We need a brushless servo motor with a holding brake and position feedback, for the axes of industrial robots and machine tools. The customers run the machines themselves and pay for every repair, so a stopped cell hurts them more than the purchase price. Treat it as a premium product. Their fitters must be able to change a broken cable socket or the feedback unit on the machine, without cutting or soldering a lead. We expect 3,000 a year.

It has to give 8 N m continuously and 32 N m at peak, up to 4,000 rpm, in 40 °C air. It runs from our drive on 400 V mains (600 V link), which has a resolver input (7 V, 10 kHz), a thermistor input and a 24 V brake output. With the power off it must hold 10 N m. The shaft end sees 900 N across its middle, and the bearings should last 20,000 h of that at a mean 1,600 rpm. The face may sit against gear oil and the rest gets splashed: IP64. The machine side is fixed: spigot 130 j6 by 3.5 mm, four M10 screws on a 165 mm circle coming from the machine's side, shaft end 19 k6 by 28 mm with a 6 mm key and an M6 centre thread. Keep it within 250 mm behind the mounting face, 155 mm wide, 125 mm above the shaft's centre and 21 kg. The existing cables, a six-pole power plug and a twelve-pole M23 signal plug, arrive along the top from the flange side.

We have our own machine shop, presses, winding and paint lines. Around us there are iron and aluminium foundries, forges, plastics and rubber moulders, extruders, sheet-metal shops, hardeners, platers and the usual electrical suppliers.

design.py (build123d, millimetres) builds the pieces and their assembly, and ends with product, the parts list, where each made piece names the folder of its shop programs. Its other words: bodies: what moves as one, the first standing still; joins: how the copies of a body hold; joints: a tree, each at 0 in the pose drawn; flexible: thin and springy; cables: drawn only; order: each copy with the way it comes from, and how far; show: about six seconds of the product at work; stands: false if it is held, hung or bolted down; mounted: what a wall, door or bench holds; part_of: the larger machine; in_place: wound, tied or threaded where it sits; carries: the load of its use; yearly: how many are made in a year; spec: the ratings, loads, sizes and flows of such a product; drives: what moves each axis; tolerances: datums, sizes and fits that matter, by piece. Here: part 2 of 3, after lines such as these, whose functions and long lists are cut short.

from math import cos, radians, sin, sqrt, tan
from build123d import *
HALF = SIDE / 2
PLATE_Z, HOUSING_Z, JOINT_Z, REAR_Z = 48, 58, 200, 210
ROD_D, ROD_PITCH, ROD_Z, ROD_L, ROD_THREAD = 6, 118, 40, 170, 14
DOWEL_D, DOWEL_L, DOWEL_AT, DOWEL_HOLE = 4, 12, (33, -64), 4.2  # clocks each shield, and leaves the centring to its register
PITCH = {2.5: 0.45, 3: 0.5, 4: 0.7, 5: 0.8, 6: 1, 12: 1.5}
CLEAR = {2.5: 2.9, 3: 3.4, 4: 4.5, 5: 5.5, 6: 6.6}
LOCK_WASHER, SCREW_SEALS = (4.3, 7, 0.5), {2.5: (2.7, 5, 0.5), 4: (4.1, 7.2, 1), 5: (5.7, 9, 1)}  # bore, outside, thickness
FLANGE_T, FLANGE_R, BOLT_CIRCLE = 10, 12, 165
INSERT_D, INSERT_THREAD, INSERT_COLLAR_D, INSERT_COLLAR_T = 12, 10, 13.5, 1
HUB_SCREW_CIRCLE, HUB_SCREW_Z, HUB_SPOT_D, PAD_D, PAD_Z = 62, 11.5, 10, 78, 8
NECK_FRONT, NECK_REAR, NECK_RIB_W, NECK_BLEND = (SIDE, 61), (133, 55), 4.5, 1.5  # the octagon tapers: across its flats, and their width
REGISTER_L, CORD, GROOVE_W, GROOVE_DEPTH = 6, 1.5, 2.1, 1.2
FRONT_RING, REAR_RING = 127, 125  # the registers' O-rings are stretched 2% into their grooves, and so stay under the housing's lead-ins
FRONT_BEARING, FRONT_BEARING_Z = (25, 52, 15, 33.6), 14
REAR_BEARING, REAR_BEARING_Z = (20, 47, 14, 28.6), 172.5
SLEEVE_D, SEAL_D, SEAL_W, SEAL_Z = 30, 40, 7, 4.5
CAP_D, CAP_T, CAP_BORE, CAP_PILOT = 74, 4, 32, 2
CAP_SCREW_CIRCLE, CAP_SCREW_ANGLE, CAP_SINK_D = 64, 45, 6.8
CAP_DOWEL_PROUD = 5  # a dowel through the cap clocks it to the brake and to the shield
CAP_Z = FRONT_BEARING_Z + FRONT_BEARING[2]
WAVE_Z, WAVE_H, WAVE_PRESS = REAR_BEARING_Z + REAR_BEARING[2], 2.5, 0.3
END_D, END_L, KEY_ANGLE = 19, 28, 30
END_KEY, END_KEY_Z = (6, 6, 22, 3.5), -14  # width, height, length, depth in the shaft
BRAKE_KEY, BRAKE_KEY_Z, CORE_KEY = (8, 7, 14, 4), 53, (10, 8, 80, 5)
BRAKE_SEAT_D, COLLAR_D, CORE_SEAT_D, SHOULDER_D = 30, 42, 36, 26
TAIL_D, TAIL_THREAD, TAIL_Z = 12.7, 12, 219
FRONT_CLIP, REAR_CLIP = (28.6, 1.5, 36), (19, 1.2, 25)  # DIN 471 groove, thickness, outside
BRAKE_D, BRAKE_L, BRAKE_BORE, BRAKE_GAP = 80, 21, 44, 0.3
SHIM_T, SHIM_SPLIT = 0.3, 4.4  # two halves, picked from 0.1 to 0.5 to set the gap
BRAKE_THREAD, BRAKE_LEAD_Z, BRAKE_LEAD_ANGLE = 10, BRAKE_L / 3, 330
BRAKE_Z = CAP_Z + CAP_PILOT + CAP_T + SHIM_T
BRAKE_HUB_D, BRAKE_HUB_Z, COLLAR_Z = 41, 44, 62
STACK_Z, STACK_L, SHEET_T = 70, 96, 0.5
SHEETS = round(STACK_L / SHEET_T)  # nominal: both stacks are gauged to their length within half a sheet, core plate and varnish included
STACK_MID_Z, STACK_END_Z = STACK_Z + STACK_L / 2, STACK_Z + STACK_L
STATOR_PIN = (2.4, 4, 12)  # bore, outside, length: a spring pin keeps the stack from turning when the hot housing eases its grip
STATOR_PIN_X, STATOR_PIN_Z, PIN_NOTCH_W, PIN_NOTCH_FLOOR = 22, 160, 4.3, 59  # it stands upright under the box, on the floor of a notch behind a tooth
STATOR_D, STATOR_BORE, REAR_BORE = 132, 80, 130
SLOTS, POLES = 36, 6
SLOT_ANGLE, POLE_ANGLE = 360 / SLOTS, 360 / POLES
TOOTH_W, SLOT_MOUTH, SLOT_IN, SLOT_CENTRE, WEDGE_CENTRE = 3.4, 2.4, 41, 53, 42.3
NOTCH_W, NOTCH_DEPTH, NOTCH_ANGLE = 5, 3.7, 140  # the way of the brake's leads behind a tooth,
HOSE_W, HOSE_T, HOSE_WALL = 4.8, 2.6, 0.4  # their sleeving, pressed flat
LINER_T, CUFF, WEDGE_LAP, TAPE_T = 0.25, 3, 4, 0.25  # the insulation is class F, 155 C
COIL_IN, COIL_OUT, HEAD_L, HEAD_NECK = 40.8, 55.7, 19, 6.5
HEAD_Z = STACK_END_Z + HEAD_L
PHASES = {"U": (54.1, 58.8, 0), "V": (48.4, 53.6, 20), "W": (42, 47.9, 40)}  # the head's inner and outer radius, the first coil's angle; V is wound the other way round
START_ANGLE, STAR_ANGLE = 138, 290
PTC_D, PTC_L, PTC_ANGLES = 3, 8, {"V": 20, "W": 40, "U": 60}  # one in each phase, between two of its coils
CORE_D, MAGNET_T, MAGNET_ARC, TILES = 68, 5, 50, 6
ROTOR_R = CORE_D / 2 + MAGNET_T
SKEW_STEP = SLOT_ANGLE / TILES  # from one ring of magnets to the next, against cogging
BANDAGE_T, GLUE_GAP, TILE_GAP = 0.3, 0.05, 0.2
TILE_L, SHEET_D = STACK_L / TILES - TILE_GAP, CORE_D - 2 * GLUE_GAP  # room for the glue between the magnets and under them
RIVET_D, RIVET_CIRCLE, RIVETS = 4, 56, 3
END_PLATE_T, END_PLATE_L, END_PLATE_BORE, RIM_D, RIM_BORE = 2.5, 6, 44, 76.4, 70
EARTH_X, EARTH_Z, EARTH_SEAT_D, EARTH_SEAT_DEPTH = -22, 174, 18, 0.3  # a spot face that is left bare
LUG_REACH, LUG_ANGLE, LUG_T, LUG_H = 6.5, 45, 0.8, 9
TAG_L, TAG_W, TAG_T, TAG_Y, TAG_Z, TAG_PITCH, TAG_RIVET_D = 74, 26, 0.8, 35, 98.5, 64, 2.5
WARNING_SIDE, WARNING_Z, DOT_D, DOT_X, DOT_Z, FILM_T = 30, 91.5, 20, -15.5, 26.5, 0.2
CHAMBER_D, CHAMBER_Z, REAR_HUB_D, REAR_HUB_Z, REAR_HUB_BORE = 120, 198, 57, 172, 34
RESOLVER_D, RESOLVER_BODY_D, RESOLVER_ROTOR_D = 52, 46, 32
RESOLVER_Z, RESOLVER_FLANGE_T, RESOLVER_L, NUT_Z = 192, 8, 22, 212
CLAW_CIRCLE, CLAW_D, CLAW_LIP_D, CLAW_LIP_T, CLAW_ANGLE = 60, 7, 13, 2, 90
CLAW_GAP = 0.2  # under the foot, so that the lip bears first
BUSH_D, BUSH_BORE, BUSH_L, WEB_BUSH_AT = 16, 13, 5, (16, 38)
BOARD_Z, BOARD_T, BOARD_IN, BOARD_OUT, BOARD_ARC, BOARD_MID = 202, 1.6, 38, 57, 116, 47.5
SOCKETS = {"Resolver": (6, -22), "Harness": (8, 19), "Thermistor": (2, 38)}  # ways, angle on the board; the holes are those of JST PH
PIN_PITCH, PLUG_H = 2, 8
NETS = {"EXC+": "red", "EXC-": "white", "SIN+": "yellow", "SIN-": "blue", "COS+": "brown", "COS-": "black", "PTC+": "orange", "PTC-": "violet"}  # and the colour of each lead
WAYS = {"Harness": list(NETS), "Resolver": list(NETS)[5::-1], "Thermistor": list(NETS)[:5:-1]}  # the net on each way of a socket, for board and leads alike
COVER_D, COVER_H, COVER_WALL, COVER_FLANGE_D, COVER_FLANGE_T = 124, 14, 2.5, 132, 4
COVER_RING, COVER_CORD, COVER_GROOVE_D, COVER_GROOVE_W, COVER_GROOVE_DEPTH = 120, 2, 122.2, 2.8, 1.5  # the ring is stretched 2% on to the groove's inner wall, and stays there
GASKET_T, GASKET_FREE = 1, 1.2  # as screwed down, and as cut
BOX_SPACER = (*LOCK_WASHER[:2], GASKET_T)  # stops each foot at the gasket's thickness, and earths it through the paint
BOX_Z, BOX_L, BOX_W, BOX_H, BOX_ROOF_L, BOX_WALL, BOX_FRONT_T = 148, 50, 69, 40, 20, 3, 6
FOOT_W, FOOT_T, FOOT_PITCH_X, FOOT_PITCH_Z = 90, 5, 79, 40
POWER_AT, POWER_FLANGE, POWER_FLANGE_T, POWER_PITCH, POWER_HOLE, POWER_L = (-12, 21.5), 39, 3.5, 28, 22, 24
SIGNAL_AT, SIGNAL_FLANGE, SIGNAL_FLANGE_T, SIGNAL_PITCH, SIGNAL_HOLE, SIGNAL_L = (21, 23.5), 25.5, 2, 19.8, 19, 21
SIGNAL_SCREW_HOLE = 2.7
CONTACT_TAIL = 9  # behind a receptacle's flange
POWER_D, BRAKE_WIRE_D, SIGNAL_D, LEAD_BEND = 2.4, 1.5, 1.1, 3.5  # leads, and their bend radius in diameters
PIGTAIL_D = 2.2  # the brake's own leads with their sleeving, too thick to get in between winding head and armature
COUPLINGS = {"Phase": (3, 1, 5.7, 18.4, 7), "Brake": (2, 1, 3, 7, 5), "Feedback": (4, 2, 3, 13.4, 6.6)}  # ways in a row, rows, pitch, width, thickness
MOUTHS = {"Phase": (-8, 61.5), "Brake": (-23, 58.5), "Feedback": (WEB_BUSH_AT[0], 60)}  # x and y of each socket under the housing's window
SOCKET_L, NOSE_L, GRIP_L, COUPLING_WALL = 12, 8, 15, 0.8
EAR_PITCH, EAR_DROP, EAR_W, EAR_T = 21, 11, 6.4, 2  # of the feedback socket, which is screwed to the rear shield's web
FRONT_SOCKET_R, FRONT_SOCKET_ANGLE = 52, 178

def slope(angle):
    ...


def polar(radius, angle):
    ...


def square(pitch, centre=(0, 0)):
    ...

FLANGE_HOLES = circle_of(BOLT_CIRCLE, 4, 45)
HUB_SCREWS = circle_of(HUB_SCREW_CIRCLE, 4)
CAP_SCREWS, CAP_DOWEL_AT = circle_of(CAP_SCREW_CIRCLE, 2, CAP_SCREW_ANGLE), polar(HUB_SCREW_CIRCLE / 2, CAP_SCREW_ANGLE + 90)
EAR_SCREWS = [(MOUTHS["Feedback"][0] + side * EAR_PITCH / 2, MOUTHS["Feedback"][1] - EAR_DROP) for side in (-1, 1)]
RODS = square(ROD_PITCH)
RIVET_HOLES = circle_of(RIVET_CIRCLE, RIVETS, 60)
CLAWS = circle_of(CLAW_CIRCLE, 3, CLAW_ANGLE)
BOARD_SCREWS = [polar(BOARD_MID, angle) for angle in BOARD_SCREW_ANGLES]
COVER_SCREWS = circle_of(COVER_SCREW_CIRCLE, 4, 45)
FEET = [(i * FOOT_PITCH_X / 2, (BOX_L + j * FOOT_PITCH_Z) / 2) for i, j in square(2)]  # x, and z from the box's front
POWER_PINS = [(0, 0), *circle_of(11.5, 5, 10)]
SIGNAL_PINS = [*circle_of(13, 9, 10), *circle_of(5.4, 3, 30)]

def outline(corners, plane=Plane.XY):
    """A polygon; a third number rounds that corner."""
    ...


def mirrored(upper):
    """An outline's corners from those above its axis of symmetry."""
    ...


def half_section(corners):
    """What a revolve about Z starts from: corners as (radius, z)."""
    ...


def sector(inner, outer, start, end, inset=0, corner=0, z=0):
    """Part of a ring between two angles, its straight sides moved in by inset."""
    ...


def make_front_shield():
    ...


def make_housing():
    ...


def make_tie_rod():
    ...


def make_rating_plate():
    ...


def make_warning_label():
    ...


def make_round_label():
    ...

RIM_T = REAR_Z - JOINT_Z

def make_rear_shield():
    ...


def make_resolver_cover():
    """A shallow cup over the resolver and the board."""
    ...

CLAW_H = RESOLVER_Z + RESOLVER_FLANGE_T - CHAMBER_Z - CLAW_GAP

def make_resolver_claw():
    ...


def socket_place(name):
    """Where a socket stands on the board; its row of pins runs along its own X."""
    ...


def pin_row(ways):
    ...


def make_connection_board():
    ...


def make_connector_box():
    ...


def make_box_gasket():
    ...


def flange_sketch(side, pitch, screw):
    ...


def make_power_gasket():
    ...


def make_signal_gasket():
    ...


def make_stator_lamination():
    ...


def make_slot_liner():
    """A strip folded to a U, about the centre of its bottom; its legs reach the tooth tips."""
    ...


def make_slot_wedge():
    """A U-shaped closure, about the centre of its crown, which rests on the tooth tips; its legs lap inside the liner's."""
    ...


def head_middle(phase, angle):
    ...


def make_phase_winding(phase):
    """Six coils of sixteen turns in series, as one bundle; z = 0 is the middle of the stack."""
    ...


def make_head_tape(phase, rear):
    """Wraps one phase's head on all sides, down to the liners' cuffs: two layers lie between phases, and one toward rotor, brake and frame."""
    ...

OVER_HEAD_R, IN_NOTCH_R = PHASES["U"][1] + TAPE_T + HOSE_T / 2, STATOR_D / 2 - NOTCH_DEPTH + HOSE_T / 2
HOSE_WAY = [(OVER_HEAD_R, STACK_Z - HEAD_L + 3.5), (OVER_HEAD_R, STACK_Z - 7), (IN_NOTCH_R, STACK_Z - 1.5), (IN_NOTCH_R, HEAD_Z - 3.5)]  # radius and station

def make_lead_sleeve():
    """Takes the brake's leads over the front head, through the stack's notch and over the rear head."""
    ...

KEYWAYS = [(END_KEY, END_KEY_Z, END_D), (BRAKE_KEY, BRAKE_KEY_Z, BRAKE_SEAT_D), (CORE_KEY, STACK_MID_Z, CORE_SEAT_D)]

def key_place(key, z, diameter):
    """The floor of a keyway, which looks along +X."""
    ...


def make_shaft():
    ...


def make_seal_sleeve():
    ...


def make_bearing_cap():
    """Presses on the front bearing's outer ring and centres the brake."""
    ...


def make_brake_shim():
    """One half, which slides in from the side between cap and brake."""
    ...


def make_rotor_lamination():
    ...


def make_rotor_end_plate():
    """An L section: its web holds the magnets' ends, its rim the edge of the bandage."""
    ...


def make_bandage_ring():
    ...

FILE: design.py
# ---------------------------------------------------------------- bought pieces

def make_magnet():
    with BuildPart() as magnet:
        extrude(sector(CORE_D / 2, ROTOR_R, -MAGNET_ARC / 2, MAGNET_ARC / 2), amount=TILE_L)
    return magnet.part


def make_bandage():
    """Three layers of glass tape in epoxy; z = 0 is the middle of the stack."""
    under = mirrored([(RIM_D / 2, STACK_L / 2 + END_PLATE_L - 0.5), (RIM_D / 2, STACK_L / 2 + END_PLATE_T), (ROTOR_R, STACK_L / 2 + END_PLATE_T - 1)])
    with BuildPart() as bandage:
        revolve(half_section([*under, *[(r + BANDAGE_T, z) for r, z in reversed(under)]]), Axis.Z)
    return bandage.part


def make_ring(bore, outside, width, edge=0):
    """A washer, a dowel or a ring of a ball bearing."""
    with BuildPart() as ring:
        Cylinder(outside / 2, width, align=(Align.CENTER, Align.CENTER, Align.MIN))
        if edge:
            chamfer(ring.edges().filter_by(GeomType.CIRCLE), edge)
        if bore:
            Hole(bore / 2)
    return ring.part


def make_spring_pin(bore, outside, length):
    """ISO 8752, as its hole closes it."""
    with BuildPart() as pin:
        add(make_ring(bore, outside, length, 0.4))
        Box(0.3, outside, length, align=(Align.CENTER, Align.MIN, Align.MIN), mode=Mode.SUBTRACT)
    return pin.part


def make_bearing(bore, outside, width, rim):
    """Inner and outer ring; the balls and both shields are drawn with the outer one"""
    ball = width / 2
    track = rim / 2 + ball / 2 - 1.2
    with BuildPart() as inner:
        add(make_ring(bore, rim, width))
        with Locations((0, 0, width / 2)):
            Torus(track, ball / 2 + 0.01, mode=Mode.SUBTRACT)
    with BuildPart() as outer:
        add(make_ring(rim + 0.6, outside, width, 0.3))
        with Locations((0, 0, width / 2)), PolarLocations(track, 9):
            Sphere(ball / 2)
    return inner.part, outer.part


def make_o_ring(bore, cord):
    with BuildPart() as ring:
        Torus((bore + cord) / 2, cord / 2)
    return ring.part


def make_lip_seal():
    """Its open side and main lip face the machine's oil; a second lip at its back faces the bearing, and the sleeve comes in from there."""
    lip, case = SLEEVE_D / 2, SEAL_D / 2
    with BuildPart() as seal:
        revolve(half_section([(lip + 0.6, SEAL_W), (case + 0.1, SEAL_W), (case + 0.1, 0), (case - 1.2, 0), (case - 1.2, SEAL_W - 1.5), (lip + 1.9, SEAL_W - 1.5), (lip + 1.9, 1),
                              (lip + 0.8, 1), (lip - 0.2, 2.2), (lip + 0.8, SEAL_W - 2.5), (lip + 0.8, SEAL_W - 1.2), (lip, SEAL_W - 0.3)]), Axis.Z)
    return seal.part


def make_wave_spring():
    """A waved ring of 0.5 strip, drawn a little higher than its room."""
    inner, outer, strip = REAR_BEARING[1] / 2 - 4, REAR_BEARING[1] / 2 - 0.3, 0.5
    wave = [(k * outer / 2 + flat, k % 2 * (WAVE_H + WAVE_PRESS - strip)) for k in range(-2, 3) for flat in (-1.5, 1.5)]
    with BuildPart() as spring:
        extrude(outline([*wave, *[(x, z + strip) for x, z in reversed(wave)]], Plane.XZ), amount=outer + 1, both=True)
        revolve(half_section([(inner, -1), (outer, -1), (outer, WAVE_H + 1), (inner, WAVE_H + 1)]), Axis.Z, mode=Mode.INTERSECT)
    return spring.part


def make_circlip(groove, thickness, outside):
    with BuildPart() as clip:
        with BuildSketch():
            Circle(outside / 2)
            with Locations((-outside / 2, 2.8), (-outside / 2, -2.8)):
                Circle(2.2)
                Circle(0.9, mode=Mode.SUBTRACT)
            Circle(groove / 2, mode=Mode.SUBTRACT)
            Rectangle(outside, 1.4, align=(Align.MAX, Align.CENTER), mode=Mode.SUBTRACT)
        extrude(amount=thickness)
    return clip.part


def make_key(width, height, length, _):
    with BuildPart() as key:
        with BuildSketch():
            SlotOverall(length, width)
        extrude(amount=height)
        chamfer(key.edges().group_by(Axis.Z)[-1], 0.3)
    return key.part


def make_brake_body():
    with BuildPart() as body:
        revolve(half_section([(BRAKE_BORE / 2, 0), (BRAKE_D / 2 - 0.5, 0), (BRAKE_D / 2, 0.5), (BRAKE_D / 2, BRAKE_L), (BRAKE_D / 2 - 4, BRAKE_L), (BRAKE_D / 2 - 4, BRAKE_L - 1.5),
                              (BRAKE_BORE / 2 + 5, BRAKE_L - 1.5), (BRAKE_BORE / 2 + 5, BRAKE_L), (BRAKE_BORE / 2, BRAKE_L)]), Axis.Z)
        for places, d in ((HUB_SCREWS, 5), (CAP_SCREWS, 3), ([CAP_DOWEL_AT], DOWEL_HOLE)):
            with Locations(*places):
                Hole(d / 2, BRAKE_THREAD)
    return body.part


def make_brake_armature():
    """The armature plate on its flat spring and hub; z = 0 is the hub's nose."""
    face, back, bore = BRAKE_Z + BRAKE_L + BRAKE_GAP - BRAKE_HUB_Z, COLLAR_Z - BRAKE_HUB_Z, BRAKE_SEAT_D / 2
    with BuildPart() as armature:
        revolve(half_section([(bore, 0), (BRAKE_HUB_D / 2, 0), (BRAKE_HUB_D / 2, face), (BRAKE_D / 2, face), (BRAKE_D / 2, face + 3.5), (BRAKE_D / 2 - 5, face + 3.5), (BRAKE_D / 2 - 5, back), (bore, back)]), Axis.Z)
        Box(BRAKE_SEAT_D / 2 + BRAKE_KEY[1] - BRAKE_KEY[3] + 0.3, BRAKE_KEY[0] + 0.02, back, align=(Align.MIN, Align.CENTER, Align.MIN), mode=Mode.SUBTRACT)
    return armature.part


def make_resolver_stator():
    bore = RESOLVER_ROTOR_D / 2 + 0.3
    with BuildPart() as stator:
        revolve(half_section([(bore, 0), (RESOLVER_D / 2 - 0.4, 0), (RESOLVER_D / 2, 0.4), (RESOLVER_D / 2, RESOLVER_FLANGE_T), (RESOLVER_BODY_D / 2, RESOLVER_FLANGE_T), (RESOLVER_BODY_D / 2, RESOLVER_L), (bore, RESOLVER_L)]), Axis.Z)
    return stator.part


def make_resolver_rotor():
    length = NUT_Z - RESOLVER_Z
    with BuildPart() as rotor:
        revolve(half_section([(TAIL_D / 2, 0), (10, 0), (10, 1.5), (RESOLVER_ROTOR_D / 2, 1.5), (RESOLVER_ROTOR_D / 2, length - 1.5), (10, length - 1.5), (10, length), (TAIL_D / 2, length)]), Axis.Z)
    return rotor.part


def crests(diameter, start, end, pitch):
    """The outline of a receptacle's coupling thread."""
    return [(diameter / 2 - k % 2 * pitch / 2, start + k * pitch / 2) for k in range(round((end - start) / pitch) * 2 + 1)]


def make_power_receptacle():
    """Six poles; the back of its flange lies on z = 0."""
    face, mouth = POWER_FLANGE_T, POWER_FLANGE_T + POWER_L
    with BuildPart() as shell:
        extrude(flange_sketch(POWER_FLANGE, POWER_PITCH, CLEAR[4]), amount=face)
        revolve(half_section([(0, 2 - CONTACT_TAIL), (POWER_HOLE / 2 - 0.3, 2 - CONTACT_TAIL), (POWER_HOLE / 2 - 0.3, face), (13, face), *crests(26, face + 2, face + 12.5, 1.5), (10, face + 12.5),
                              (10, mouth), (9.2, mouth), (9.2, mouth - 13), (0, mouth - 13)]), Axis.Z)
        with BuildSketch(Plane.XY.offset(face + 12.5)):
            RegularPolygon(12, 6, major_radius=False, rotation=5)
            Circle(13.3, mode=Mode.INTERSECT)
            Circle(9.6, mode=Mode.SUBTRACT)
        extrude(amount=3.5)
        with Locations(Location((*polar(9, 20), mouth - 7), (0, 0, 20))):  # keys the plug
            Box(1.6, 1.6, 12)
        with Locations(*POWER_PINS):
            Hole(1)
    return shell.part


def make_signal_receptacle():
    """Twelve poles with an M23 x 1 coupling thread; the back of its flange lies on z = 0."""
    face, mouth = SIGNAL_FLANGE_T, SIGNAL_FLANGE_T + SIGNAL_L
    with BuildPart() as shell:
        extrude(flange_sketch(SIGNAL_FLANGE, SIGNAL_PITCH, SIGNAL_SCREW_HOLE), amount=face)
        revolve(half_section([(0, 2 - CONTACT_TAIL), (SIGNAL_HOLE / 2 - 0.2, 2 - CONTACT_TAIL), (SIGNAL_HOLE / 2 - 0.2, face), (10.5, face), (10.5, face + 11), *crests(23, face + 12, mouth - 2, 1),
                              (10.9, mouth - 1.5), (10.9, mouth), (0, mouth)]), Axis.Z)
        with Locations((0, 0, mouth)):
            CounterBoreHole(8.3, 10, 12, SIGNAL_L + 2 * CONTACT_TAIL)
    return shell.part


def make_signal_insulator():
    seat = SIGNAL_FLANGE_T + SIGNAL_L - 12
    with BuildPart() as insulator:
        revolve(half_section([(0, 2 - CONTACT_TAIL), (8.3, 2 - CONTACT_TAIL), (8.3, seat), (10, seat), (10, seat + 11), (9.3, seat + 11), (9.3, seat + 2), (0, seat + 2)]), Axis.Z)
        with Locations(Location((*polar(9, 130), seat + 6), (0, 0, 130))):  # keys the plug
            Box(1.4, 1.4, 10)
        with Locations(*SIGNAL_PINS):
            Hole(0.5)
    return insulator.part


def make_contact(d, reach):
    with BuildPart() as contact:
        revolve(half_section([(0, -CONTACT_TAIL), (d * 0.8, -CONTACT_TAIL), (d * 0.8, 2 - CONTACT_TAIL), (d / 2, 2 - CONTACT_TAIL), (d / 2, reach, d * 0.4), (0, reach)]), Axis.Z)
    return contact.part


def make_socket(ways):
    length = (ways - 1) * PIN_PITCH + 3.9
    with BuildPart() as socket:
        with Locations((0, -0.55, 3)):
            Box(length, 4.5, 6)
        with Locations((0, -0.55, 4)):
            Box(length - 1, 3.5, 4.4, mode=Mode.SUBTRACT)
        with Locations((0, 1.5, 4)):  # keys the plug
            Box(1.2, 1, 4.4, mode=Mode.SUBTRACT)
        with Locations(*pin_row(ways)):
            Cylinder(0.3, 3.4, align=(Align.CENTER, Align.CENTER, Align.MAX))
    return socket.part


def make_plug(ways):
    length = (ways - 1) * PIN_PITCH + 3.9
    with BuildPart() as plug:
        with Locations((0, -0.55, 3.9)):
            Box(length - 1, 3.54, 4.2)
        with Locations((0, 1.4, 3.9)):
            Box(1.1, 0.6, 4.2)
        with Locations((0, -0.55, 6)):
            Box(length, 4.5, PLUG_H - 6, align=(Align.CENTER, Align.CENTER, Align.MIN))
    return plug.part


def coupling_ways(name):
    ways, rows, pitch = COUPLINGS[name][:3]
    return [((k // rows - (ways - 1) / 2) * pitch, (k % rows - (rows - 1) / 2) * pitch) for k in range(ways * rows)]


def coupling_nose(name, over=0):
    """One cut corner keys it."""
    x, y = (size / 2 - COUPLING_WALL + over for size in COUPLINGS[name][3:])
    return outline([(-x, -y), (x, -y), (x, y - 1.2), (x - 1.2, y), (-x, y)])


def make_coupling_socket(name):
    """Its mouth lies on z = 0, and its leads leave at the other end; the contacts are left out"""
    width, thickness = COUPLINGS[name][3:]
    with BuildPart() as socket:
        Box(width, thickness, SOCKET_L, align=(Align.CENTER, Align.CENTER, Align.MAX))
        extrude(coupling_nose(name), amount=NOSE_L + 0.2, dir=(0, 0, -1), mode=Mode.SUBTRACT)
        if name == "Feedback":
            with BuildSketch(Plane.XZ.offset(thickness / 2)):
                with Locations((0, -EAR_DROP)):
                    SlotOverall(EAR_PITCH + EAR_W, EAR_W)
                    Rectangle(width - 1, EAR_W, mode=Mode.SUBTRACT)
                    with GridLocations(EAR_PITCH, 0, 2, 1):
                        Circle(CLEAR[3] / 2, mode=Mode.SUBTRACT)
            extrude(amount=-EAR_T)
    return socket.part


def make_coupling_plug(name):
    with BuildPart() as plug:
        Box(*COUPLINGS[name][3:], GRIP_L, align=(Align.CENTER, Align.CENTER, Align.MIN))
        extrude(coupling_nose(name, 0.02), amount=NOSE_L, dir=(0, 0, -1))
        chamfer(plug.edges().group_by(Axis.Z)[0], 0.4)
    return plug.part


def make_bushing():
    seat = BUSH_D / 2 - GLUE_GAP
    with BuildPart() as bushing:
        revolve(half_section([(BUSH_BORE / 2, -BUSH_L, 0.6), (seat - 0.4, -BUSH_L), (seat, 1 - BUSH_L), (seat, 0), (BUSH_D / 2 + 1.2, 0), (BUSH_D / 2 + 1.2, 1.5), (BUSH_BORE / 2, 1.5, 1)]), Axis.Z)
    return bushing.part


def make_earth_lug():
    """A ring terminal with an upright barrel."""
    with BuildPart() as lug:
        with BuildSketch():
            Circle(4)
            Rectangle(3.6, LUG_REACH, align=(Align.CENTER, Align.MIN))
            Circle(2.15, mode=Mode.SUBTRACT)
        extrude(amount=LUG_T)
        with Locations((0, LUG_REACH)):
            Cylinder(1.9, LUG_H, align=(Align.CENTER, Align.CENTER, Align.MIN))
    return lug.part


def make_thread_insert():
    with BuildPart() as insert:
        revolve(half_section([(INSERT_THREAD / 2 + 0.8, 0.2), (INSERT_COLLAR_D / 2 - 0.1, 0.2), (INSERT_COLLAR_D / 2 - 0.1, INSERT_COLLAR_T), (INSERT_D / 2, INSERT_COLLAR_T), (INSERT_D / 2, FLANGE_T),
                              (INSERT_THREAD / 2, FLANGE_T), (INSERT_THREAD / 2, 1)]), Axis.Z)
    return insert.part


def make_cap_screw(d, length):
    """ISO 4762"""
    head, socket = {4: (7, 3), 5: (8.5, 4)}[d]
    with BuildPart() as screw:
        revolve(half_section([(0, -length), (d * 0.38, -length), (d / 2, d * 0.12 - length), (d / 2, 0), (head / 2, 0), (head / 2, d * 0.9), (head / 2 - d * 0.09, d), (0, d)]), Axis.Z)
        with BuildSketch(Plane.XY.offset(d)):
            RegularPolygon(socket / 2, 6, major_radius=False)
        extrude(amount=-d * 0.55, mode=Mode.SUBTRACT)
    return screw.part


def make_pan_screw(d, length):
    """ISO 7045"""
    head, height = {2.5: (5, 2.1), 3: (5.6, 2.4), 4: (8, 3.1)}[d]
    with BuildPart() as screw:
        revolve(half_section([(0, -length), (d * 0.38, -length), (d / 2, d * 0.12 - length), (d / 2, 0), (head / 2, 0), (head / 2, height, height * 0.55), (0, height)]), Axis.Z)
        with BuildSketch(Plane.XY.offset(height)):
            Rectangle(head * 0.55, d * 0.25)
            Rectangle(d * 0.25, head * 0.55)
        extrude(amount=-height * 0.6, mode=Mode.SUBTRACT)
    return screw.part


def make_sunk_screw(d, length):
    """ISO 10642"""
    head = 2.24 * d
    with BuildPart() as screw:
        revolve(half_section([(0, -length), (d * 0.4, -length), (d / 2, d * 0.1 - length), (d / 2, (d - head) / 2), (head / 2, 0), (0, 0)]), Axis.Z)
        with BuildSketch():
            RegularPolygon(d / 3, 6, major_radius=False)
        extrude(amount=-d * 0.4, mode=Mode.SUBTRACT)
    return screw.part


def make_nut(d, flats, height):
    corner = flats / sqrt(3)
    with BuildPart() as nut:
        with BuildSketch():
            RegularPolygon(corner, 6)
        extrude(amount=height)
        revolve(half_section([(d / 2, 0), (flats / 2, 0), (corner + 0.1, flats * 0.06), (corner + 0.1, height - flats * 0.06), (flats / 2, height), (d / 2, height)]), Axis.Z, mode=Mode.INTERSECT)
    return nut.part


def make_rivet(d, length, heads):
    """A round head on z = 0; a set rivet has a second one."""
    dome = [(d / 2, 0), (d * 0.875, 0), (d * 0.875, d * 0.6, d * 0.55), (0, d * 0.6)]
    tail = [(r, -length - z, *radius) for r, z, *radius in reversed(dome)] if heads == 2 else [(0, -length), (d / 2, -length)]
    with BuildPart() as rivet:
        revolve(half_section([*tail, *dome]), Axis.Z)
    return rivet.part


def make_bead(d, length):
    """A thermistor, or a crimped splice, lying along X on z = 0."""
    with BuildPart() as bead:
        with Locations((0, 0, d / 2)):
            Cylinder(d / 2, length, rotation=(0, 90, 0))
        fillet(bead.edges().filter_by(GeomType.CIRCLE), d / 4)
    return bead.part


# ---------------------------------------------------------------- places

MOTOR = Plane((0, 0, HALF), x_dir=(-1, 0, 0), z_dir=(0, 1, 0)).location
FORWARD = Rot(180, 0, 0)
RIVET_GRIP = STACK_L + 2 * END_PLATE_T
MAGNET_PLACES = [(STACK_Z + tile * STACK_L / TILES + TILE_GAP / 2, (pole + 0.5) * POLE_ANGLE + tile * SKEW_STEP) for tile in range(TILES) for pole in range(POLES)]
SQUEEZE = (GASKET_FREE - GASKET_T) / 2  # on each face of a gasket
SPLICE_ANGLE, SPLICE_D, SPLICE_L = 335, 5, 12
SHIM_ANGLES = (CAP_SCREW_ANGLE, CAP_SCREW_ANGLE + 180)
TAPED_Z, WEB_FRONT_Z = HEAD_Z + TAPE_T, JOINT_Z - REGISTER_L
NECK_FALL = (NECK_FRONT[0] - NECK_REAR[0]) / 2 / (PLATE_Z - 0.2 - FLANGE_T)


def at(z, xy=(0, 0), turn=0):
    return MOTOR * Location((*xy, z), (0, 0, turn))


def on_rotor(z, xy=(0, 0), turn=0):
    return MOTOR * Rot(0, 0, KEY_ANGLE) * Location((*xy, z), (0, 0, turn))


def on_top(x, z, height=0):
    return MOTOR * Location((x, HALF + height, z), (-90, 0, 0))


def on_side(z, height=0):
    return MOTOR * Plane((-HALF - height, TAG_Y, z), x_dir=(0, 0, 1), z_dir=(-1, 0, 0)).location


def on_box(xy, height=0):
    return MOTOR * Location((xy[0], HALF + xy[1], BOX_Z - height), (180, 0, 0))


def on_neck(x, z):
    return MOTOR * Plane((x, HALF - (z - FLANGE_T) * NECK_FALL, z), z_dir=(0, 1, NECK_FALL)).location


def coupling_place(name):
    """The mouth of a socket under the window: two lie on the rear head, and one on the rear shield's web."""
    half = COUPLINGS[name][4] / 2
    return Location((*MOUTHS[name], WEB_FRONT_Z - half if name == "Feedback" else TAPED_Z + half), (-90, 0, 0))


FRONT_SOCKET = Rot(0, 0, FRONT_SOCKET_ANGLE) * Location((FRONT_SOCKET_R, 0, STACK_Z - HEAD_L - TAPE_T - COUPLINGS["Brake"][4] / 2), (-90, 0, 0))  # on the front head
LUG = Location((EARTH_X, HALF - EARTH_SEAT_DEPTH, EARTH_Z), (-90, 0, 0)) * Rot(0, 0, LUG_ANGLE)


def on_board(name):
    return at(BOARD_Z + BOARD_T) * socket_place(name)


if __name__ == "__main__":
    stator_sheet, rotor_sheet, liner, wedge, magnet = make_stator_lamination(), make_rotor_lamination(), make_slot_liner(), make_slot_wedge(), make_magnet()
    end_plate, band, rod, claw, insert, shim = make_rotor_end_plate(), make_bandage_ring(), make_tie_rod(), make_resolver_claw(), make_thread_insert(), make_brake_shim()
    power_pin, signal_pin = make_contact(2, POWER_FLANGE_T + POWER_L - 1.5), make_contact(1, SIGNAL_FLANGE_T + SIGNAL_L - 3)
    dowel, rod_nut = make_ring(0, DOWEL_D, DOWEL_L, 0.4), make_nut(ROD_D, 10, 5.2)
    (front_inner, front_outer), (rear_inner, rear_outer) = make_bearing(*FRONT_BEARING), make_bearing(*REAR_BEARING)
    lock_washer, screw_seals = make_ring(*LOCK_WASHER), {size: make_ring(*seal) for size, seal in SCREW_SEALS.items()}
    slot_angles = [(k + 0.5) * SLOT_ANGLE for k in range(SLOTS)]
    assembly = Compound(children=[
        at(0) * make_front_shield(),  # Front shield-1
        at(HOUSING_Z) * make_housing(),  # Housing-1
        at(JOINT_Z) * make_rear_shield(),  # Rear shield-1
        *[at(0, xy) * insert for xy in FLANGE_HOLES],  # Thread insert
        *[at(ROD_Z, xy) * rod for xy in RODS],  # Tie rod
        *[at(PLATE_Z, xy) * FORWARD * rod_nut for xy in RODS],  # Tie rod nut
        *[at(z - DOWEL_L / 2, DOWEL_AT) * dowel for z in (HOUSING_Z + 1, JOINT_Z - 1)],  # Dowel
        at(HOUSING_Z + REGISTER_L * 0.45) * make_o_ring(STATOR_D - 2.5, CORD),  # Front O-ring-1
        at(JOINT_Z - REGISTER_L * 0.45) * make_o_ring(REAR_BORE - 2.5, CORD),  # Rear O-ring-1
        at(SEAL_Z) * make_lip_seal(),  # Shaft seal-1
        at(FRONT_BEARING_Z) * front_outer,  # Front bearing outer ring-1
        at(REAR_BEARING_Z) * rear_outer,  # Rear bearing outer ring-1
        at(WAVE_Z - WAVE_PRESS / 2) * make_wave_spring(),  # Wave spring-1
        at(CAP_Z) * make_bearing_cap(),  # Bearing cap-1
        at(CAP_Z + CAP_PILOT - CAP_DOWEL_PROUD, CAP_DOWEL_AT) * dowel,  # Dowel-3
        *[at(BRAKE_Z - SHIM_T, turn=angle) * shim for angle in SHIM_ANGLES],  # Brake shim
        at(BRAKE_Z) * make_brake_body(),  # Brake body-1
        *[at(CAP_Z + CAP_PILOT + (CAP_SINK_D - 2.24 * 3) / 2, xy) * FORWARD * make_sunk_screw(3, 10) for xy in CAP_SCREWS],  # Cap screw
        *[at(HUB_SCREW_Z, xy) * FORWARD * screw_seals[5] for xy in HUB_SCREWS],  # Hub screw seal
        *[at(HUB_SCREW_Z - SCREW_SEALS[5][2], xy) * FORWARD * make_cap_screw(5, 30) for xy in HUB_SCREWS],  # Hub screw

        *[at(STACK_Z + k * SHEET_T) * stator_sheet for k in range(SHEETS)],  # Stator lamination
        on_top(STATOR_PIN_X, STATOR_PIN_Z, PIN_NOTCH_FLOOR - HALF) * make_spring_pin(*STATOR_PIN),  # Stator pin-1
        *[at(STACK_Z - CUFF, polar(SLOT_CENTRE, a), a) * liner for a in slot_angles],  # Slot liner
        *[at(STACK_Z - CUFF, polar(WEDGE_CENTRE, a), a) * wedge for a in slot_angles],  # Slot wedge
        at(STACK_MID_Z) * make_phase_winding("U"),  # Stator winding U-1
        at(STACK_MID_Z) * make_phase_winding("V"),  # Stator winding V-1
        at(STACK_MID_Z) * make_phase_winding("W"),  # Stator winding W-1
        *[at(HEAD_Z - PTC_L / 2, head_middle(phase, angle)) * Rot(0, 90, 0) * Pos(0, 0, -PTC_D / 2) * make_bead(PTC_D, PTC_L) for phase, angle in PTC_ANGLES.items()],  # Thermistor
        at(STACK_Z) * make_head_tape("U", rear=False),  # Front head tape U-1
        at(STACK_Z) * make_head_tape("V", rear=False),  # Front head tape V-1
        at(STACK_Z) * make_head_tape("W", rear=False),  # Front head tape W-1
        at(STACK_END_Z) * make_head_tape("U", rear=True),  # Rear head tape U-1
        at(STACK_END_Z) * make_head_tape("V", rear=True),  # Rear head tape V-1
        at(STACK_END_Z) * make_head_tape("W", rear=True),  # Rear head tape W-1
        at(TAPED_Z, head_middle("V", SPLICE_ANGLE), SPLICE_ANGLE + 90) * make_bead(SPLICE_D, SPLICE_L),  # Star point splice-1
        at(0, turn=NOTCH_ANGLE) * make_lead_sleeve(),  # Brake lead sleeve-1
        MOTOR * coupling_place("Phase") * make_coupling_socket("Phase"),  # Phase socket-1
        MOTOR * coupling_place("Phase") * make_coupling_plug("Phase"),  # Phase plug-1
        *[MOTOR * place * make_coupling_socket("Brake") for place in (FRONT_SOCKET, coupling_place("Brake"))],  # Brake socket
        *[MOTOR * place * make_coupling_plug("Brake") for place in (FRONT_SOCKET, coupling_place("Brake"))],  # Brake plug

        on_rotor(0) * make_shaft(),  # Shaft-1
        on_rotor(0) * key_place(*KEYWAYS[0]).location * make_key(*END_KEY),  # Shaft key-1
        on_rotor(0) * key_place(*KEYWAYS[1]).location * make_key(*BRAKE_KEY),  # Brake key-1
        on_rotor(0) * key_place(*KEYWAYS[2]).location * make_key(*CORE_KEY),  # Core key-1
        on_rotor(0) * make_seal_sleeve(),  # Seal sleeve-1
        on_rotor(FRONT_BEARING_Z) * front_inner,  # Front bearing inner ring-1
        on_rotor(REAR_BEARING_Z) * rear_inner,  # Rear bearing inner ring-1
        on_rotor(BRAKE_HUB_Z) * make_brake_armature(),  # Brake armature-1
        on_rotor(BRAKE_HUB_Z - FRONT_CLIP[1]) * make_circlip(*FRONT_CLIP),  # Brake circlip-1
        on_rotor(WAVE_Z) * make_circlip(*REAR_CLIP),  # Bearing circlip-1
        *[on_rotor(STACK_Z + k * SHEET_T) * rotor_sheet for k in range(SHEETS)],  # Rotor lamination
        on_rotor(STACK_Z) * FORWARD * end_plate,  # Rotor end plate-1
        on_rotor(STACK_END_Z) * end_plate,  # Rotor end plate-2
        *[on_rotor(STACK_END_Z + END_PLATE_T, xy) * make_rivet(RIVET_D, RIVET_GRIP, 2) for xy in RIVET_HOLES],  # Core rivet
        *[on_rotor(z, turn=angle) * magnet for z, angle in MAGNET_PLACES],  # Rotor magnet
        on_rotor(STACK_MID_Z) * make_bandage(),  # Bandage-1
        on_rotor(STACK_Z - END_PLATE_T) * FORWARD * band,  # Bandage ring-1
        on_rotor(STACK_END_Z + END_PLATE_T) * band,  # Bandage ring-2
        on_rotor(RESOLVER_Z) * make_resolver_rotor(),  # Resolver rotor-1
        on_rotor(NUT_Z) * make_nut(TAIL_THREAD, 18, 6),  # Resolver nut-1

        at(RESOLVER_Z) * make_resolver_stator(),  # Resolver stator-1
        *[at(CHAMBER_Z + CLAW_GAP, xy) * claw for xy in CLAWS],  # Resolver claw
        *[at(CHAMBER_Z + CLAW_GAP + CLAW_H + CLAW_LIP_T, xy) * make_pan_screw(3, 10) for xy in CLAWS],  # Claw screw
        at(BOARD_Z) * make_connection_board(),  # Connection board-1
        *[at(BOARD_Z + BOARD_T, xy) * make_pan_screw(3, 8) for xy in BOARD_SCREWS],  # Board screw
        on_board("Resolver") * make_socket(SOCKETS["Resolver"][0]),  # Resolver socket-1
        on_board("Harness") * make_socket(SOCKETS["Harness"][0]),  # Harness socket-1
        on_board("Thermistor") * make_socket(SOCKETS["Thermistor"][0]),  # Thermistor socket-1
        on_board("Resolver") * make_plug(SOCKETS["Resolver"][0]),  # Resolver plug-1
        on_board("Harness") * make_plug(SOCKETS["Harness"][0]),  # Harness plug-1
        on_board("Thermistor") * make_plug(SOCKETS["Thermistor"][0]),  # Thermistor plug-1

        at(REAR_Z + COVER_GROOVE_DEPTH / 2) * make_o_ring(COVER_GROOVE_D, COVER_CORD),  # Cover O-ring-1
        at(REAR_Z) * make_resolver_cover(),  # Resolver cover-1
        *[at(REAR_Z + COVER_FLANGE_T, xy) * lock_washer for xy in COVER_SCREWS],  # Cover lock washer
        *[at(REAR_Z + COVER_FLANGE_T + LOCK_WASHER[2], xy) * make_cap_screw(4, 12) for xy in COVER_SCREWS],  # Cover screw

        at(CHAMBER_Z, WEB_BUSH_AT) * make_bushing(),  # Lead bushing-1
        MOTOR * coupling_place("Feedback") * make_coupling_socket("Feedback"),  # Feedback socket-1
        MOTOR * coupling_place("Feedback") * make_coupling_plug("Feedback"),  # Feedback plug-1
        *[at(WEB_FRONT_Z - EAR_T, xy) * FORWARD * make_pan_screw(3, 6) for xy in EAR_SCREWS],  # Socket screw
        MOTOR * LUG * make_earth_lug(),  # Earth terminal-1
        MOTOR * LUG * Pos(0, 0, LUG_T) * lock_washer,  # Earth lock washer-1
        MOTOR * LUG * Pos(0, 0, LUG_T + LOCK_WASHER[2]) * make_pan_screw(4, 10),  # Earth screw-1
        on_top(0, BOX_Z, -SQUEEZE) * make_box_gasket(),  # Box gasket-1
        *[on_top(x, BOX_Z + z) * make_ring(*BOX_SPACER) for x, z in FEET],  # Box contact washer
        on_top(0, BOX_Z, GASKET_T) * make_connector_box(),  # Connector box-1
        *[on_top(x, BOX_Z + z, GASKET_T + FOOT_T) * lock_washer for x, z in FEET],  # Box lock washer
        *[on_top(x, BOX_Z + z, GASKET_T + FOOT_T + LOCK_WASHER[2]) * make_cap_screw(4, 14) for x, z in FEET],  # Box screw
        on_box(POWER_AT, -SQUEEZE) * make_power_gasket(),  # Power gasket-1
        on_box(POWER_AT, GASKET_T) * make_power_receptacle(),  # Power receptacle-1
        *[on_box(POWER_AT, GASKET_T) * Pos(xy) * power_pin for xy in POWER_PINS],  # Power contact
        *[on_box(xy, GASKET_T + POWER_FLANGE_T) * screw_seals[4] for xy in square(POWER_PITCH, POWER_AT)],  # Power screw seal
        *[on_box(xy, GASKET_T + POWER_FLANGE_T + SCREW_SEALS[4][2]) * make_pan_screw(4, 10) for xy in square(POWER_PITCH, POWER_AT)],  # Power flange screw
        on_box(SIGNAL_AT, -SQUEEZE) * make_signal_gasket(),  # Signal gasket-1
        on_box(SIGNAL_AT, GASKET_T) * make_signal_receptacle(),  # Signal receptacle-1
        on_box(SIGNAL_AT, GASKET_T) * make_signal_insulator(),  # Signal insulator-1
        *[on_box(SIGNAL_AT, GASKET_T) * Pos(xy) * signal_pin for xy in SIGNAL_PINS],  # Signal contact
        *[on_box(xy, GASKET_T + SIGNAL_FLANGE_T) * screw_seals[2.5] for xy in square(SIGNAL_PITCH, SIGNAL_AT)],  # Signal screw seal
        *[on_box(xy, GASKET_T + SIGNAL_FLANGE_T + SCREW_SEALS[2.5][2]) * make_pan_screw(2.5, 8) for xy in square(SIGNAL_PITCH, SIGNAL_AT)],  # Signal flange screw

        on_side(TAG_Z) * make_rating_plate(),  # Rating plate-1
        *[on_side(TAG_Z + end * TAG_PITCH / 2, TAG_T) * make_rivet(TAG_RIVET_D, 6, 1) for end in (-1, 1)],  # Drive rivet
        on_top(0, WARNING_Z) * make_warning_label(),  # Warning label-1
        on_neck(DOT_X, DOT_Z) * make_round_label(),  # Round label-1
    ])


# ---------------------------------------------------------------- leads; corners as (x, y, z) in the motor's own frame

def lead(d, colour, *corners):
    """Straight runs that are bent to LEAD_BEND diameters at each corner; the 50 of spare length that lets a hand in under the box is left out"""
    points = [(MOTOR * Pos(corner)).position for corner in corners]
    ways = [(b - a).normalized() for a, b in zip(points, points[1:])]
    through = [(points[0], ways[0])]
    for point, before, after in zip(points[1:], ways, ways[1:]):
        reach = LEAD_BEND * d * slope(before.get_angle(after) / 2)
        through += [(point - before * reach, before), (point + after * reach, after)]
    through.append((points[-1], ways[-1]))
    return {"d": d, "finish": f"{colour} plastic", "through": [["frame", [round(v, 2) for v in point], [round(v, 3) for v in way]] for point, way in through]}


def from_contact(receptacle, pin, run):
    """The tail of a receptacle's contact, and the end of the straight run behind it."""
    x, y, z = receptacle[0] + pin[0], HALF + receptacle[1] - pin[1], BOX_Z - GASKET_T + CONTACT_TAIL
    return (x, y, z), (x, y, z + run)


def plug_way(name, way):
    """From the bend under the cover down into one way of a plug."""
    spot = (socket_place(name) * Pos(pin_row(SOCKETS[name][0])[way][0], -0.55)).position
    top = BOARD_Z + BOARD_T + PLUG_H
    return (spot.X, spot.Y, OVER_PLUGS_Z[name] + (way + 1) % 2 * SIGNAL_D), (spot.X, spot.Y, top)


def from_coupling(place, name, way, run):
    """The end of one way of a plug (run > 0) or of its socket (run < 0), and the end of the straight run behind it."""
    end = GRIP_L if run > 0 else -SOCKET_L
    return [tuple((place * Pos(*coupling_ways(name)[way], z)).position) for z in (end, end + run)]


def box_lead(d, colour, receptacle, pin, run, name, way):
    """From a receptacle's contact to the plug that goes down through the window."""
    return lead(d, colour, *from_contact(receptacle, pin, run), *reversed(from_coupling(coupling_place(name), name, way, LEAD_BEND * d - 0.5)))


def phase_lead(way, phase, colour):
    tail, run = from_coupling(coupling_place("Phase"), "Phase", way, -12 - 2.5 * way)
    x, y = head_middle(phase, START_ANGLE)
    return lead(POWER_D, colour, tail, run, (x + 4, y + (run[1] - y) * 4 / (run[0] - x), run[2]), (x, y, HEAD_Z))


def star_lead(way, phase, colour):
    z = TAPED_Z + SPLICE_D / 2
    mouth = (Rot(0, 0, SPLICE_ANGLE) * Pos(head_middle("V", 0)[0] + 1 - way, -SPLICE_L / 2)).position
    return lead(POWER_D, colour, (*head_middle(phase, STAR_ANGLE), HEAD_Z), (*head_middle(phase, STAR_ANGLE + 4), z), (mouth.X, mouth.Y, z))


def stator_brake_lead(way, colour):
    """From the socket on the front head through the sleeve to the socket on the rear head."""
    def along(radius, z):
        return tuple((Rot(0, 0, NOTCH_ANGLE) * Pos(radius, (way - 0.5) * (HOSE_W - HOSE_T), z)).position)
    front, rear = from_coupling(FRONT_SOCKET, "Brake", way, -4), from_coupling(coupling_place("Brake"), "Brake", way, -5.5 - 1.8 * way)
    return lead(BRAKE_WIRE_D, colour, *front, along(OVER_HEAD_R, front[0][2]), *[along(*corner) for corner in HOSE_WAY[1:3]], along(IN_NOTCH_R, rear[0][2]), *reversed(rear))


def brake_lead(way, colour):
    """A loop half round the brake, which draws tight as the drive end stands 70 out for plugging."""
    tail, run = from_coupling(FRONT_SOCKET, "Brake", way, 3)
    radius, z = FRONT_SOCKET_R + (way - 0.5) * 3, BRAKE_Z + BRAKE_LEAD_Z
    loop = [(*polar(radius, angle), z) for angle in range(FRONT_SOCKET_ANGLE + 52, BRAKE_LEAD_ANGLE - 10, 27)]
    return lead(PIGTAIL_D, colour, tail, run, *loop, *[(*polar(r, BRAKE_LEAD_ANGLE + 4 * way), z) for r in (radius, BRAKE_D / 2)])


def harness_lead(way, colour):
    tail, (x, y, z) = from_coupling(coupling_place("Feedback"), "Feedback", way, -7.5 - way % 2 * 1.5)
    over, plug = plug_way("Harness", way)
    through = WEB_BUSH_AT[0] + (x - WEB_BUSH_AT[0]) * 0.8
    return lead(SIGNAL_D, colour, tail, (through, y, z), (through, y, over[2]), over, plug)


def resolver_lead(way, colour):
    over, plug = plug_way("Resolver", way)
    start = polar(RESOLVER_BODY_D / 2 - 2.5, SOCKETS["Resolver"][1] + (way - 2.5) * 4)
    return lead(SIGNAL_D, colour, (*start, RESOLVER_Z + RESOLVER_L), (*start, over[2]), over, plug)


def from_thermistor(phase, side):
    x, y = head_middle(phase, PTC_ANGLES[phase] + side * 0.7)
    return (x, y, HEAD_Z), (x, y, HEAD_Z + LEAD_BEND * SIGNAL_D + 0.3)


def thermistor_lead(way, phase, side):
    """From one end of the chain of three to the plug."""
    bead, run = from_thermistor(phase, side)
    x, y = WEB_BUSH_AT[0] - side * 0.8, WEB_BUSH_AT[1] - 3
    over, plug = plug_way("Thermistor", way)
    return lead(SIGNAL_D, NETS[WAYS["Thermistor"][way]], bead, run, (x, y, run[2]), (x, y, over[2]), over, plug)


def earth_lead():
    tail, run = from_contact(POWER_AT, POWER_PINS[0], 5)
    barrel = (LUG * Pos(0, LUG_REACH, LUG_H)).position
    return lead(POWER_D, "green", tail, run, (barrel.X, run[1], barrel.Z), tuple(barrel))


OVER_PLUGS_Z = {"Resolver": REAR_Z + 8.5, "Harness": REAR_Z + 8.5, "Thermistor": REAR_Z + 6}
HARNESS_PINS = (5, 4, 6, 3, 1, 7, 8, 0)  # the signal contact of each way of the feedback coupling and of the harness plug
PHASE_LEADS, BRAKE_LEADS = (("U", "black"), ("V", "blue"), ("W", "red")), ("red", "blue")
PHASE_PINS, BRAKE_PINS = (2, 1, 5), (3, 4)  # the power contact of each way of the phase and brake couplings


# ---------------------------------------------------------------- the product

def copies(name, count):
    return [f"{name}-{k + 1}" for k in range(count)]


def made(folder, material, finish, **more):
    return {"folder": folder, "material": material, "finish": finish, **more}


def thread(male, d, start, end, xy=(0, 0), pitch=None):
    return {"male": male, "d": d, "pitch": pitch or PITCH[d], "from": [*xy, start], "to": [*xy, end]}


def held_to(size, diameter, *stations):
    return [{"at": [-diameter / 2, 0, z], "size": size} for z in stations]


def put(names, way, travel):
    return {"put": names if isinstance(names, list) else [names], "from": way, "travel": travel}


def radial(angle):
    return [round(v, 4) for v in (MOTOR * Pos(polar(1, angle))).position - MOTOR.position]


PAINT = "#565c68 paint"
FRONT, REAR, ABOVE, RIGHT = [0, -1, 0], [0, 1, 0], [0, 0, 1], [1, 0, 0]
STATOR_SHEETS, ROTOR_SHEETS, MAGNETS = copies("Stator lamination", SHEETS), copies("Rotor lamination", SHEETS), copies("Rotor magnet", POLES * TILES)
LINERS, WEDGES, WINDINGS = copies("Slot liner", SLOTS), copies("Slot wedge", SLOTS), [f"Stator winding {phase}-1" for phase in PHASES]
TAPES = {phase: [f"{end} head tape {phase}-1" for end in ("Front", "Rear")] for phase in PHASES}
THERMISTORS = dict(zip(PTC_ANGLES, copies("Thermistor", len(PTC_ANGLES))))
LOCKED = (("Hub screw", 4, "Brake body-1"), ("Cap screw", 2, "Brake body-1"), ("Socket screw", 2, "Rear shield-1"), ("Thread insert", 4, "Front shield-1"), ("Tie rod", 4, "Rear shield-1"), ("Resolver nut", 1, "Shaft-1"), ("Claw screw", 3, "Rear shield-1"),
          ("Board screw", 3, "Rear shield-1"), ("Power flange screw", 4, "Connector box-1"), ("Signal flange screw", 4, "Connector box-1"))
BRAKE = "permanent-magnet holding brake 12 N m 24 V 20 W"
RESOLVER = "frameless resolver size 21, 7 V 10 kHz"
POWER_RECEPTACLE, SIGNAL_RECEPTACLE = "flanged power receptacle 6-pole 630 V 30 A", "flanged signal receptacle M23 12-pole"
BEARINGS = {end: f"deep-groove ball bearing {size}-2Z C3, greased for life with polyurea grease for 150 C" for end, size in (("Front", 6205), ("Rear", 6204))}
RATINGS = {"Phase": "600 V 30 A", "Brake": "600 V 5 A", "Feedback": "600 V 5 A"}
WIRE = {"bought": "enamelled copper wire 3 x 0.85 grade 2, 96 turns, varnished", "material": "copper", "finish": "copper", "grams": 565}  # 48 wires of 0.94 fill 71% of a lined slot

product = {
    "name": "Brushless servo motor, 140 frame, with brake and resolver",
    "yearly": 3000,
    "part_of": "industrial robot or machine tool",
    "pieces": {
        "Front shield": made("front_shield", "aluminium A356", "aluminium", inside=PAINT, threads=[thread(False, INSERT_D, INSERT_COLLAR_T, FLANGE_T, xy) for xy in FLANGE_HOLES]),  # painted all over but for the flange's face
        "Housing": made("housing", "aluminium 6063-T6", PAINT),
        "Rear shield": made("rear_shield", "aluminium A356", PAINT, threads=[thread(False, ROD_D, 0, RIM_T, xy) for xy in RODS]),
        "Resolver cover": made("resolver_cover", "aluminium A380", PAINT),
        "Connector box": made("connector_box", "aluminium A380", PAINT),
        "Tie rod": made("tie_rod", "steel C45", PAINT, threads=[thread(True, ROD_D, 0, ROD_THREAD), thread(True, ROD_D, ROD_L - ROD_THREAD, ROD_L)]),
        "Shaft": made("shaft", "steel C45", "steel", threads=[thread(True, TAIL_THREAD, NUT_Z - 0.5, TAIL_Z, pitch=1)]),
        "Seal sleeve": made("seal_sleeve", "bearing steel 100Cr6", "steel"),
        "Bearing cap": made("bearing_cap", "free-cutting steel 11SMnPb30", "blackened steel"),
        "Brake shim": made("brake_shim", "stainless steel 304", "stainless steel"),
        "Stator lamination": made("stator_lamination", "electrical steel M400-50A", "steel"),
        "Rotor lamination": made("rotor_lamination", "electrical steel M400-50A", "steel"),
        "Slot liner": made("slot_liner", "PET", "white plastic", flexible=True),  # this and the wedge are polyester film faced with aramid paper, NMN, class F
        "Slot wedge": made("slot_wedge", "PET", "#d9c58f plastic", flexible=True),
        "Rotor end plate": made("rotor_end_plate", "stainless steel 303", "stainless steel"),
        "Bandage ring": made("bandage_ring", "stainless steel 304", "stainless steel"),
        "Resolver claw": made("resolver_claw", "free-cutting steel 11SMnPb30", "zinc steel"),
        "Connection board": made("connection_board", "FR4", "green plastic"),
        "Box gasket": made("box_gasket", "rubber NBR", "#40444c rubber"),  # the gaskets are 50 Shore A
        "Power gasket": made("power_gasket", "rubber NBR", "#40444c rubber"),
        "Signal gasket": made("signal_gasket", "rubber NBR", "#40444c rubber"),
        "Rating plate": made("rating_plate", "aluminium 5052-H32", "aluminium"),
        "Warning label": made("warning_label", "PET", "#f2de30 plastic"),
        "Round label": made("round_label", "PET", "#f0503c plastic"),

        **{f"Stator winding {phase}": WIRE for phase in PHASES},
        "Star point splice": {"bought": "insulated crimp splice 6 mm2", "material": "copper", "finish": "yellow plastic", "grams": 2},
        **{tape[:-2]: {"bought": "polyimide-backed fibreglass tape, class H, half-lapped to 0.25", "material": "fabric", "finish": "#e6d9a8 plastic", "grams": 4} for tapes in TAPES.values() for tape in tapes},
        "Brake lead sleeve": {"bought": "acrylic-coated fibreglass sleeving 3 x 0.4, class F, 4 kV", "material": "fabric", "finish": "#b5482f plastic"},
        "Thermistor": {"bought": "PTC thermistor DIN 44082, 130 C, one bead of a triplet in polyester caps, reinforced insulation, 4 kV", "material": "PET", "finish": "brown plastic"},
        "Rotor magnet": {"bought": "samarium-cobalt arc magnet R34 x 5 x 15.8, 50 degrees", "finish": "nickel", "grams": 21.1},
        "Bandage": {"bought": "fibreglass tape 0.08 in epoxy, three layers", "finish": "#d8cf9c plastic", "grams": 15},
        "Core rivet": {"bought": f"RIVET {RIVET_D}x{RIVET_GRIP:g}"},
        **{f"{end} bearing {ring} ring": {"bought": name, "material": "bearing steel 100Cr6", "finish": "steel"} for end, name in BEARINGS.items() for ring in ("inner", "outer")},
        "Wave spring": {"bought": "wave spring washer 39 x 46.4, 4 high when free, 200 N at 2.5", "material": "spring steel", "finish": "blackened steel", "flexible": True},
        "Shaft seal": {"bought": "radial shaft seal DIN 3760 AS 30 x 40 x 7", "material": "rubber FKM", "finish": "black rubber", "grams": 7},
        **{f"{name} O-ring": {"bought": f"ORING {bore}x{cord}", "material": "rubber FKM"} for name, bore, cord in (("Front", FRONT_RING, CORD), ("Rear", REAR_RING, CORD), ("Cover", COVER_RING, COVER_CORD))},
        **{f"{name} key": {"bought": "parallel key DIN 6885 A {} x {} x {}".format(*key), "material": "steel C45", "finish": "steel"}
           for name, key in (("Shaft", END_KEY), ("Brake", BRAKE_KEY), ("Core", CORE_KEY))},
        "Brake circlip": {"bought": "circlip DIN 471 30 x 1.5", "material": "spring steel", "finish": "blackened steel", "flexible": True},
        "Bearing circlip": {"bought": "circlip DIN 471 20 x 1.2", "material": "spring steel", "finish": "blackened steel", "flexible": True},
        "Brake body": {"bought": BRAKE, "material": "steel C45", "finish": "zinc steel", "grams": 500,
                       "threads": [thread(False, d, 0, BRAKE_THREAD, xy) for d, places in ((5, HUB_SCREWS), (3, CAP_SCREWS)) for xy in places]},
        "Brake armature": {"bought": BRAKE, "material": "steel C45", "finish": "blackened steel", "grams": 200},
        "Resolver stator": {"bought": RESOLVER, "finish": "stainless steel", "grams": 150},
        "Resolver rotor": {"bought": RESOLVER, "finish": "copper", "grams": 80},
        "Resolver nut": {"bought": "ISO4035 M12x1"},
        "Thread insert": {"bought": "collared thread insert M10 in M12 x 1.5", "material": "stainless steel 303", "finish": "steel",
                          "threads": [thread(True, INSERT_D, INSERT_COLLAR_T, FLANGE_T), thread(False, INSERT_THREAD, 1, FLANGE_T, pitch=1.5)]},
        "Tie rod nut": {"bought": "ISO4032 M6", "finish": PAINT},
        "Dowel": {"bought": f"ISO2338 {DOWEL_D}x{DOWEL_L}"},
        "Stator pin": {"bought": "slotted spring pin ISO 8752 {1} x {2}".format(*STATOR_PIN), "material": "spring steel", "finish": "blackened steel"},
        "Hub screw": {"bought": "ISO4762 M5x30", "material": "steel C45", "finish": "brass"},  # yellow zinc on steel 8.8
        **{f"{name} screw seal": {"bought": "sealing washer {} x {} x {}".format(*SCREW_SEALS[size]), "material": material, "finish": finish}
           for name, size, material, finish in (("Hub", 5, "steel DC01", "zinc steel"), ("Power", 4, "steel DC01", PAINT), ("Signal", 2.5, "copper", PAINT))},  # the steel ones have a bonded rubber lip
        **{f"{name} lock washer": {"bought": "serrated lock washer {} x {} x {}".format(*LOCK_WASHER), "material": "spring steel", "finish": "blackened steel"} for name in ("Box", "Cover", "Earth")},
        "Box contact washer": {"bought": "toothed contact washer {} x {} x {}".format(*BOX_SPACER), "material": "stainless steel 304", "finish": "steel"},
        "Cap screw": {"bought": "ISO10642 M3x10"}, "Socket screw": {"bought": "ISO7045 M3x6"},
        "Box screw": {"bought": "ISO4762 M4x14", "finish": PAINT},
        "Cover screw": {"bought": "ISO4762 M4x12", "finish": PAINT},
        "Claw screw": {"bought": "ISO7045 M3x10"}, "Board screw": {"bought": "ISO7045 M3x8"}, "Earth screw": {"bought": "ISO7045 M4x10"},
        "Power flange screw": {"bought": "ISO7045 M4x10", "finish": PAINT},
        "Signal flange screw": {"bought": "ISO7045 M2.5x8", "finish": PAINT},
        "Drive rivet": {"bought": "grooved drive stud ISO 8746 2.5 x 6", "material": "stainless steel 304", "finish": "steel"},
        "Power receptacle": {"bought": POWER_RECEPTACLE, "finish": "black plastic", "grams": 45},
        "Power contact": {"bought": POWER_RECEPTACLE, "material": "brass C360", "finish": "brass"},
        "Signal receptacle": {"bought": SIGNAL_RECEPTACLE, "material": "brass C360", "finish": "nickel"},
        "Signal insulator": {"bought": SIGNAL_RECEPTACLE, "material": "PBT-GF30 V0", "finish": "#40362a plastic"},
        "Signal contact": {"bought": SIGNAL_RECEPTACLE, "material": "brass C360", "finish": "brass"},
        **{f"{name} socket": {"bought": f"keyed header connector, {ways}-pole, {PIN_PITCH} pitch, for 125 C", "material": "PBT-GF30 V0", "finish": "white plastic"} for name, (ways, _) in SOCKETS.items()},
        **{f"{name} plug": {"bought": f"keyed plug connector, {ways}-pole, {PIN_PITCH} pitch, for 125 C", "material": "PBT-GF30 V0", "finish": "#e8e0c8 plastic"} for name, (ways, _) in SOCKETS.items()},
        **{f"{name} {half}": {"bought": f"keyed wire-to-wire {half}, {ways * rows}-pole, {pitch} pitch, {RATINGS[name]}", "material": "PBT-GF30 V0", "finish": finish}
           for name, (ways, rows, pitch, *_) in COUPLINGS.items() for half, finish in (("socket", "black plastic"), ("plug", "#e8e0c8 plastic"))},
        "Lead bushing": {"bought": "cable bushing 16 x 13 x 5, heat-stabilised for 125 C", "material": "PA6", "finish": "black plastic"},
        "Earth terminal": {"bought": "angled ring terminal M4 1.5 mm2", "material": "copper", "finish": "tin"},
    },
    "bodies": {
        "frame": ["Housing-1"],
        "rotor": ["Shaft-1", "Shaft key-1", "Brake key-1", "Core key-1", "Seal sleeve-1", "Front bearing inner ring-1", "Rear bearing inner ring-1", "Brake armature-1", "Brake circlip-1", "Bearing circlip-1",
                  *ROTOR_SHEETS, *copies("Rotor end plate", 2), *copies("Core rivet", RIVETS), *MAGNETS, "Bandage-1", *copies("Bandage ring", 2), "Resolver rotor-1", "Resolver nut-1"],
    },
    "joints": [{"name": "shaft", "type": "hinge", "on": "frame", "moves": "rotor", "at": [0, FRONT_BEARING_Z + FRONT_BEARING[2] / 2, HALF], "axis": FRONT}],
    "drives": [{"joint": "shaft", "by": ["Stator winding U-1", "Rotor magnet-1"], "rated": 8, "peak": 32, "speed": 24000, "brake": True}],
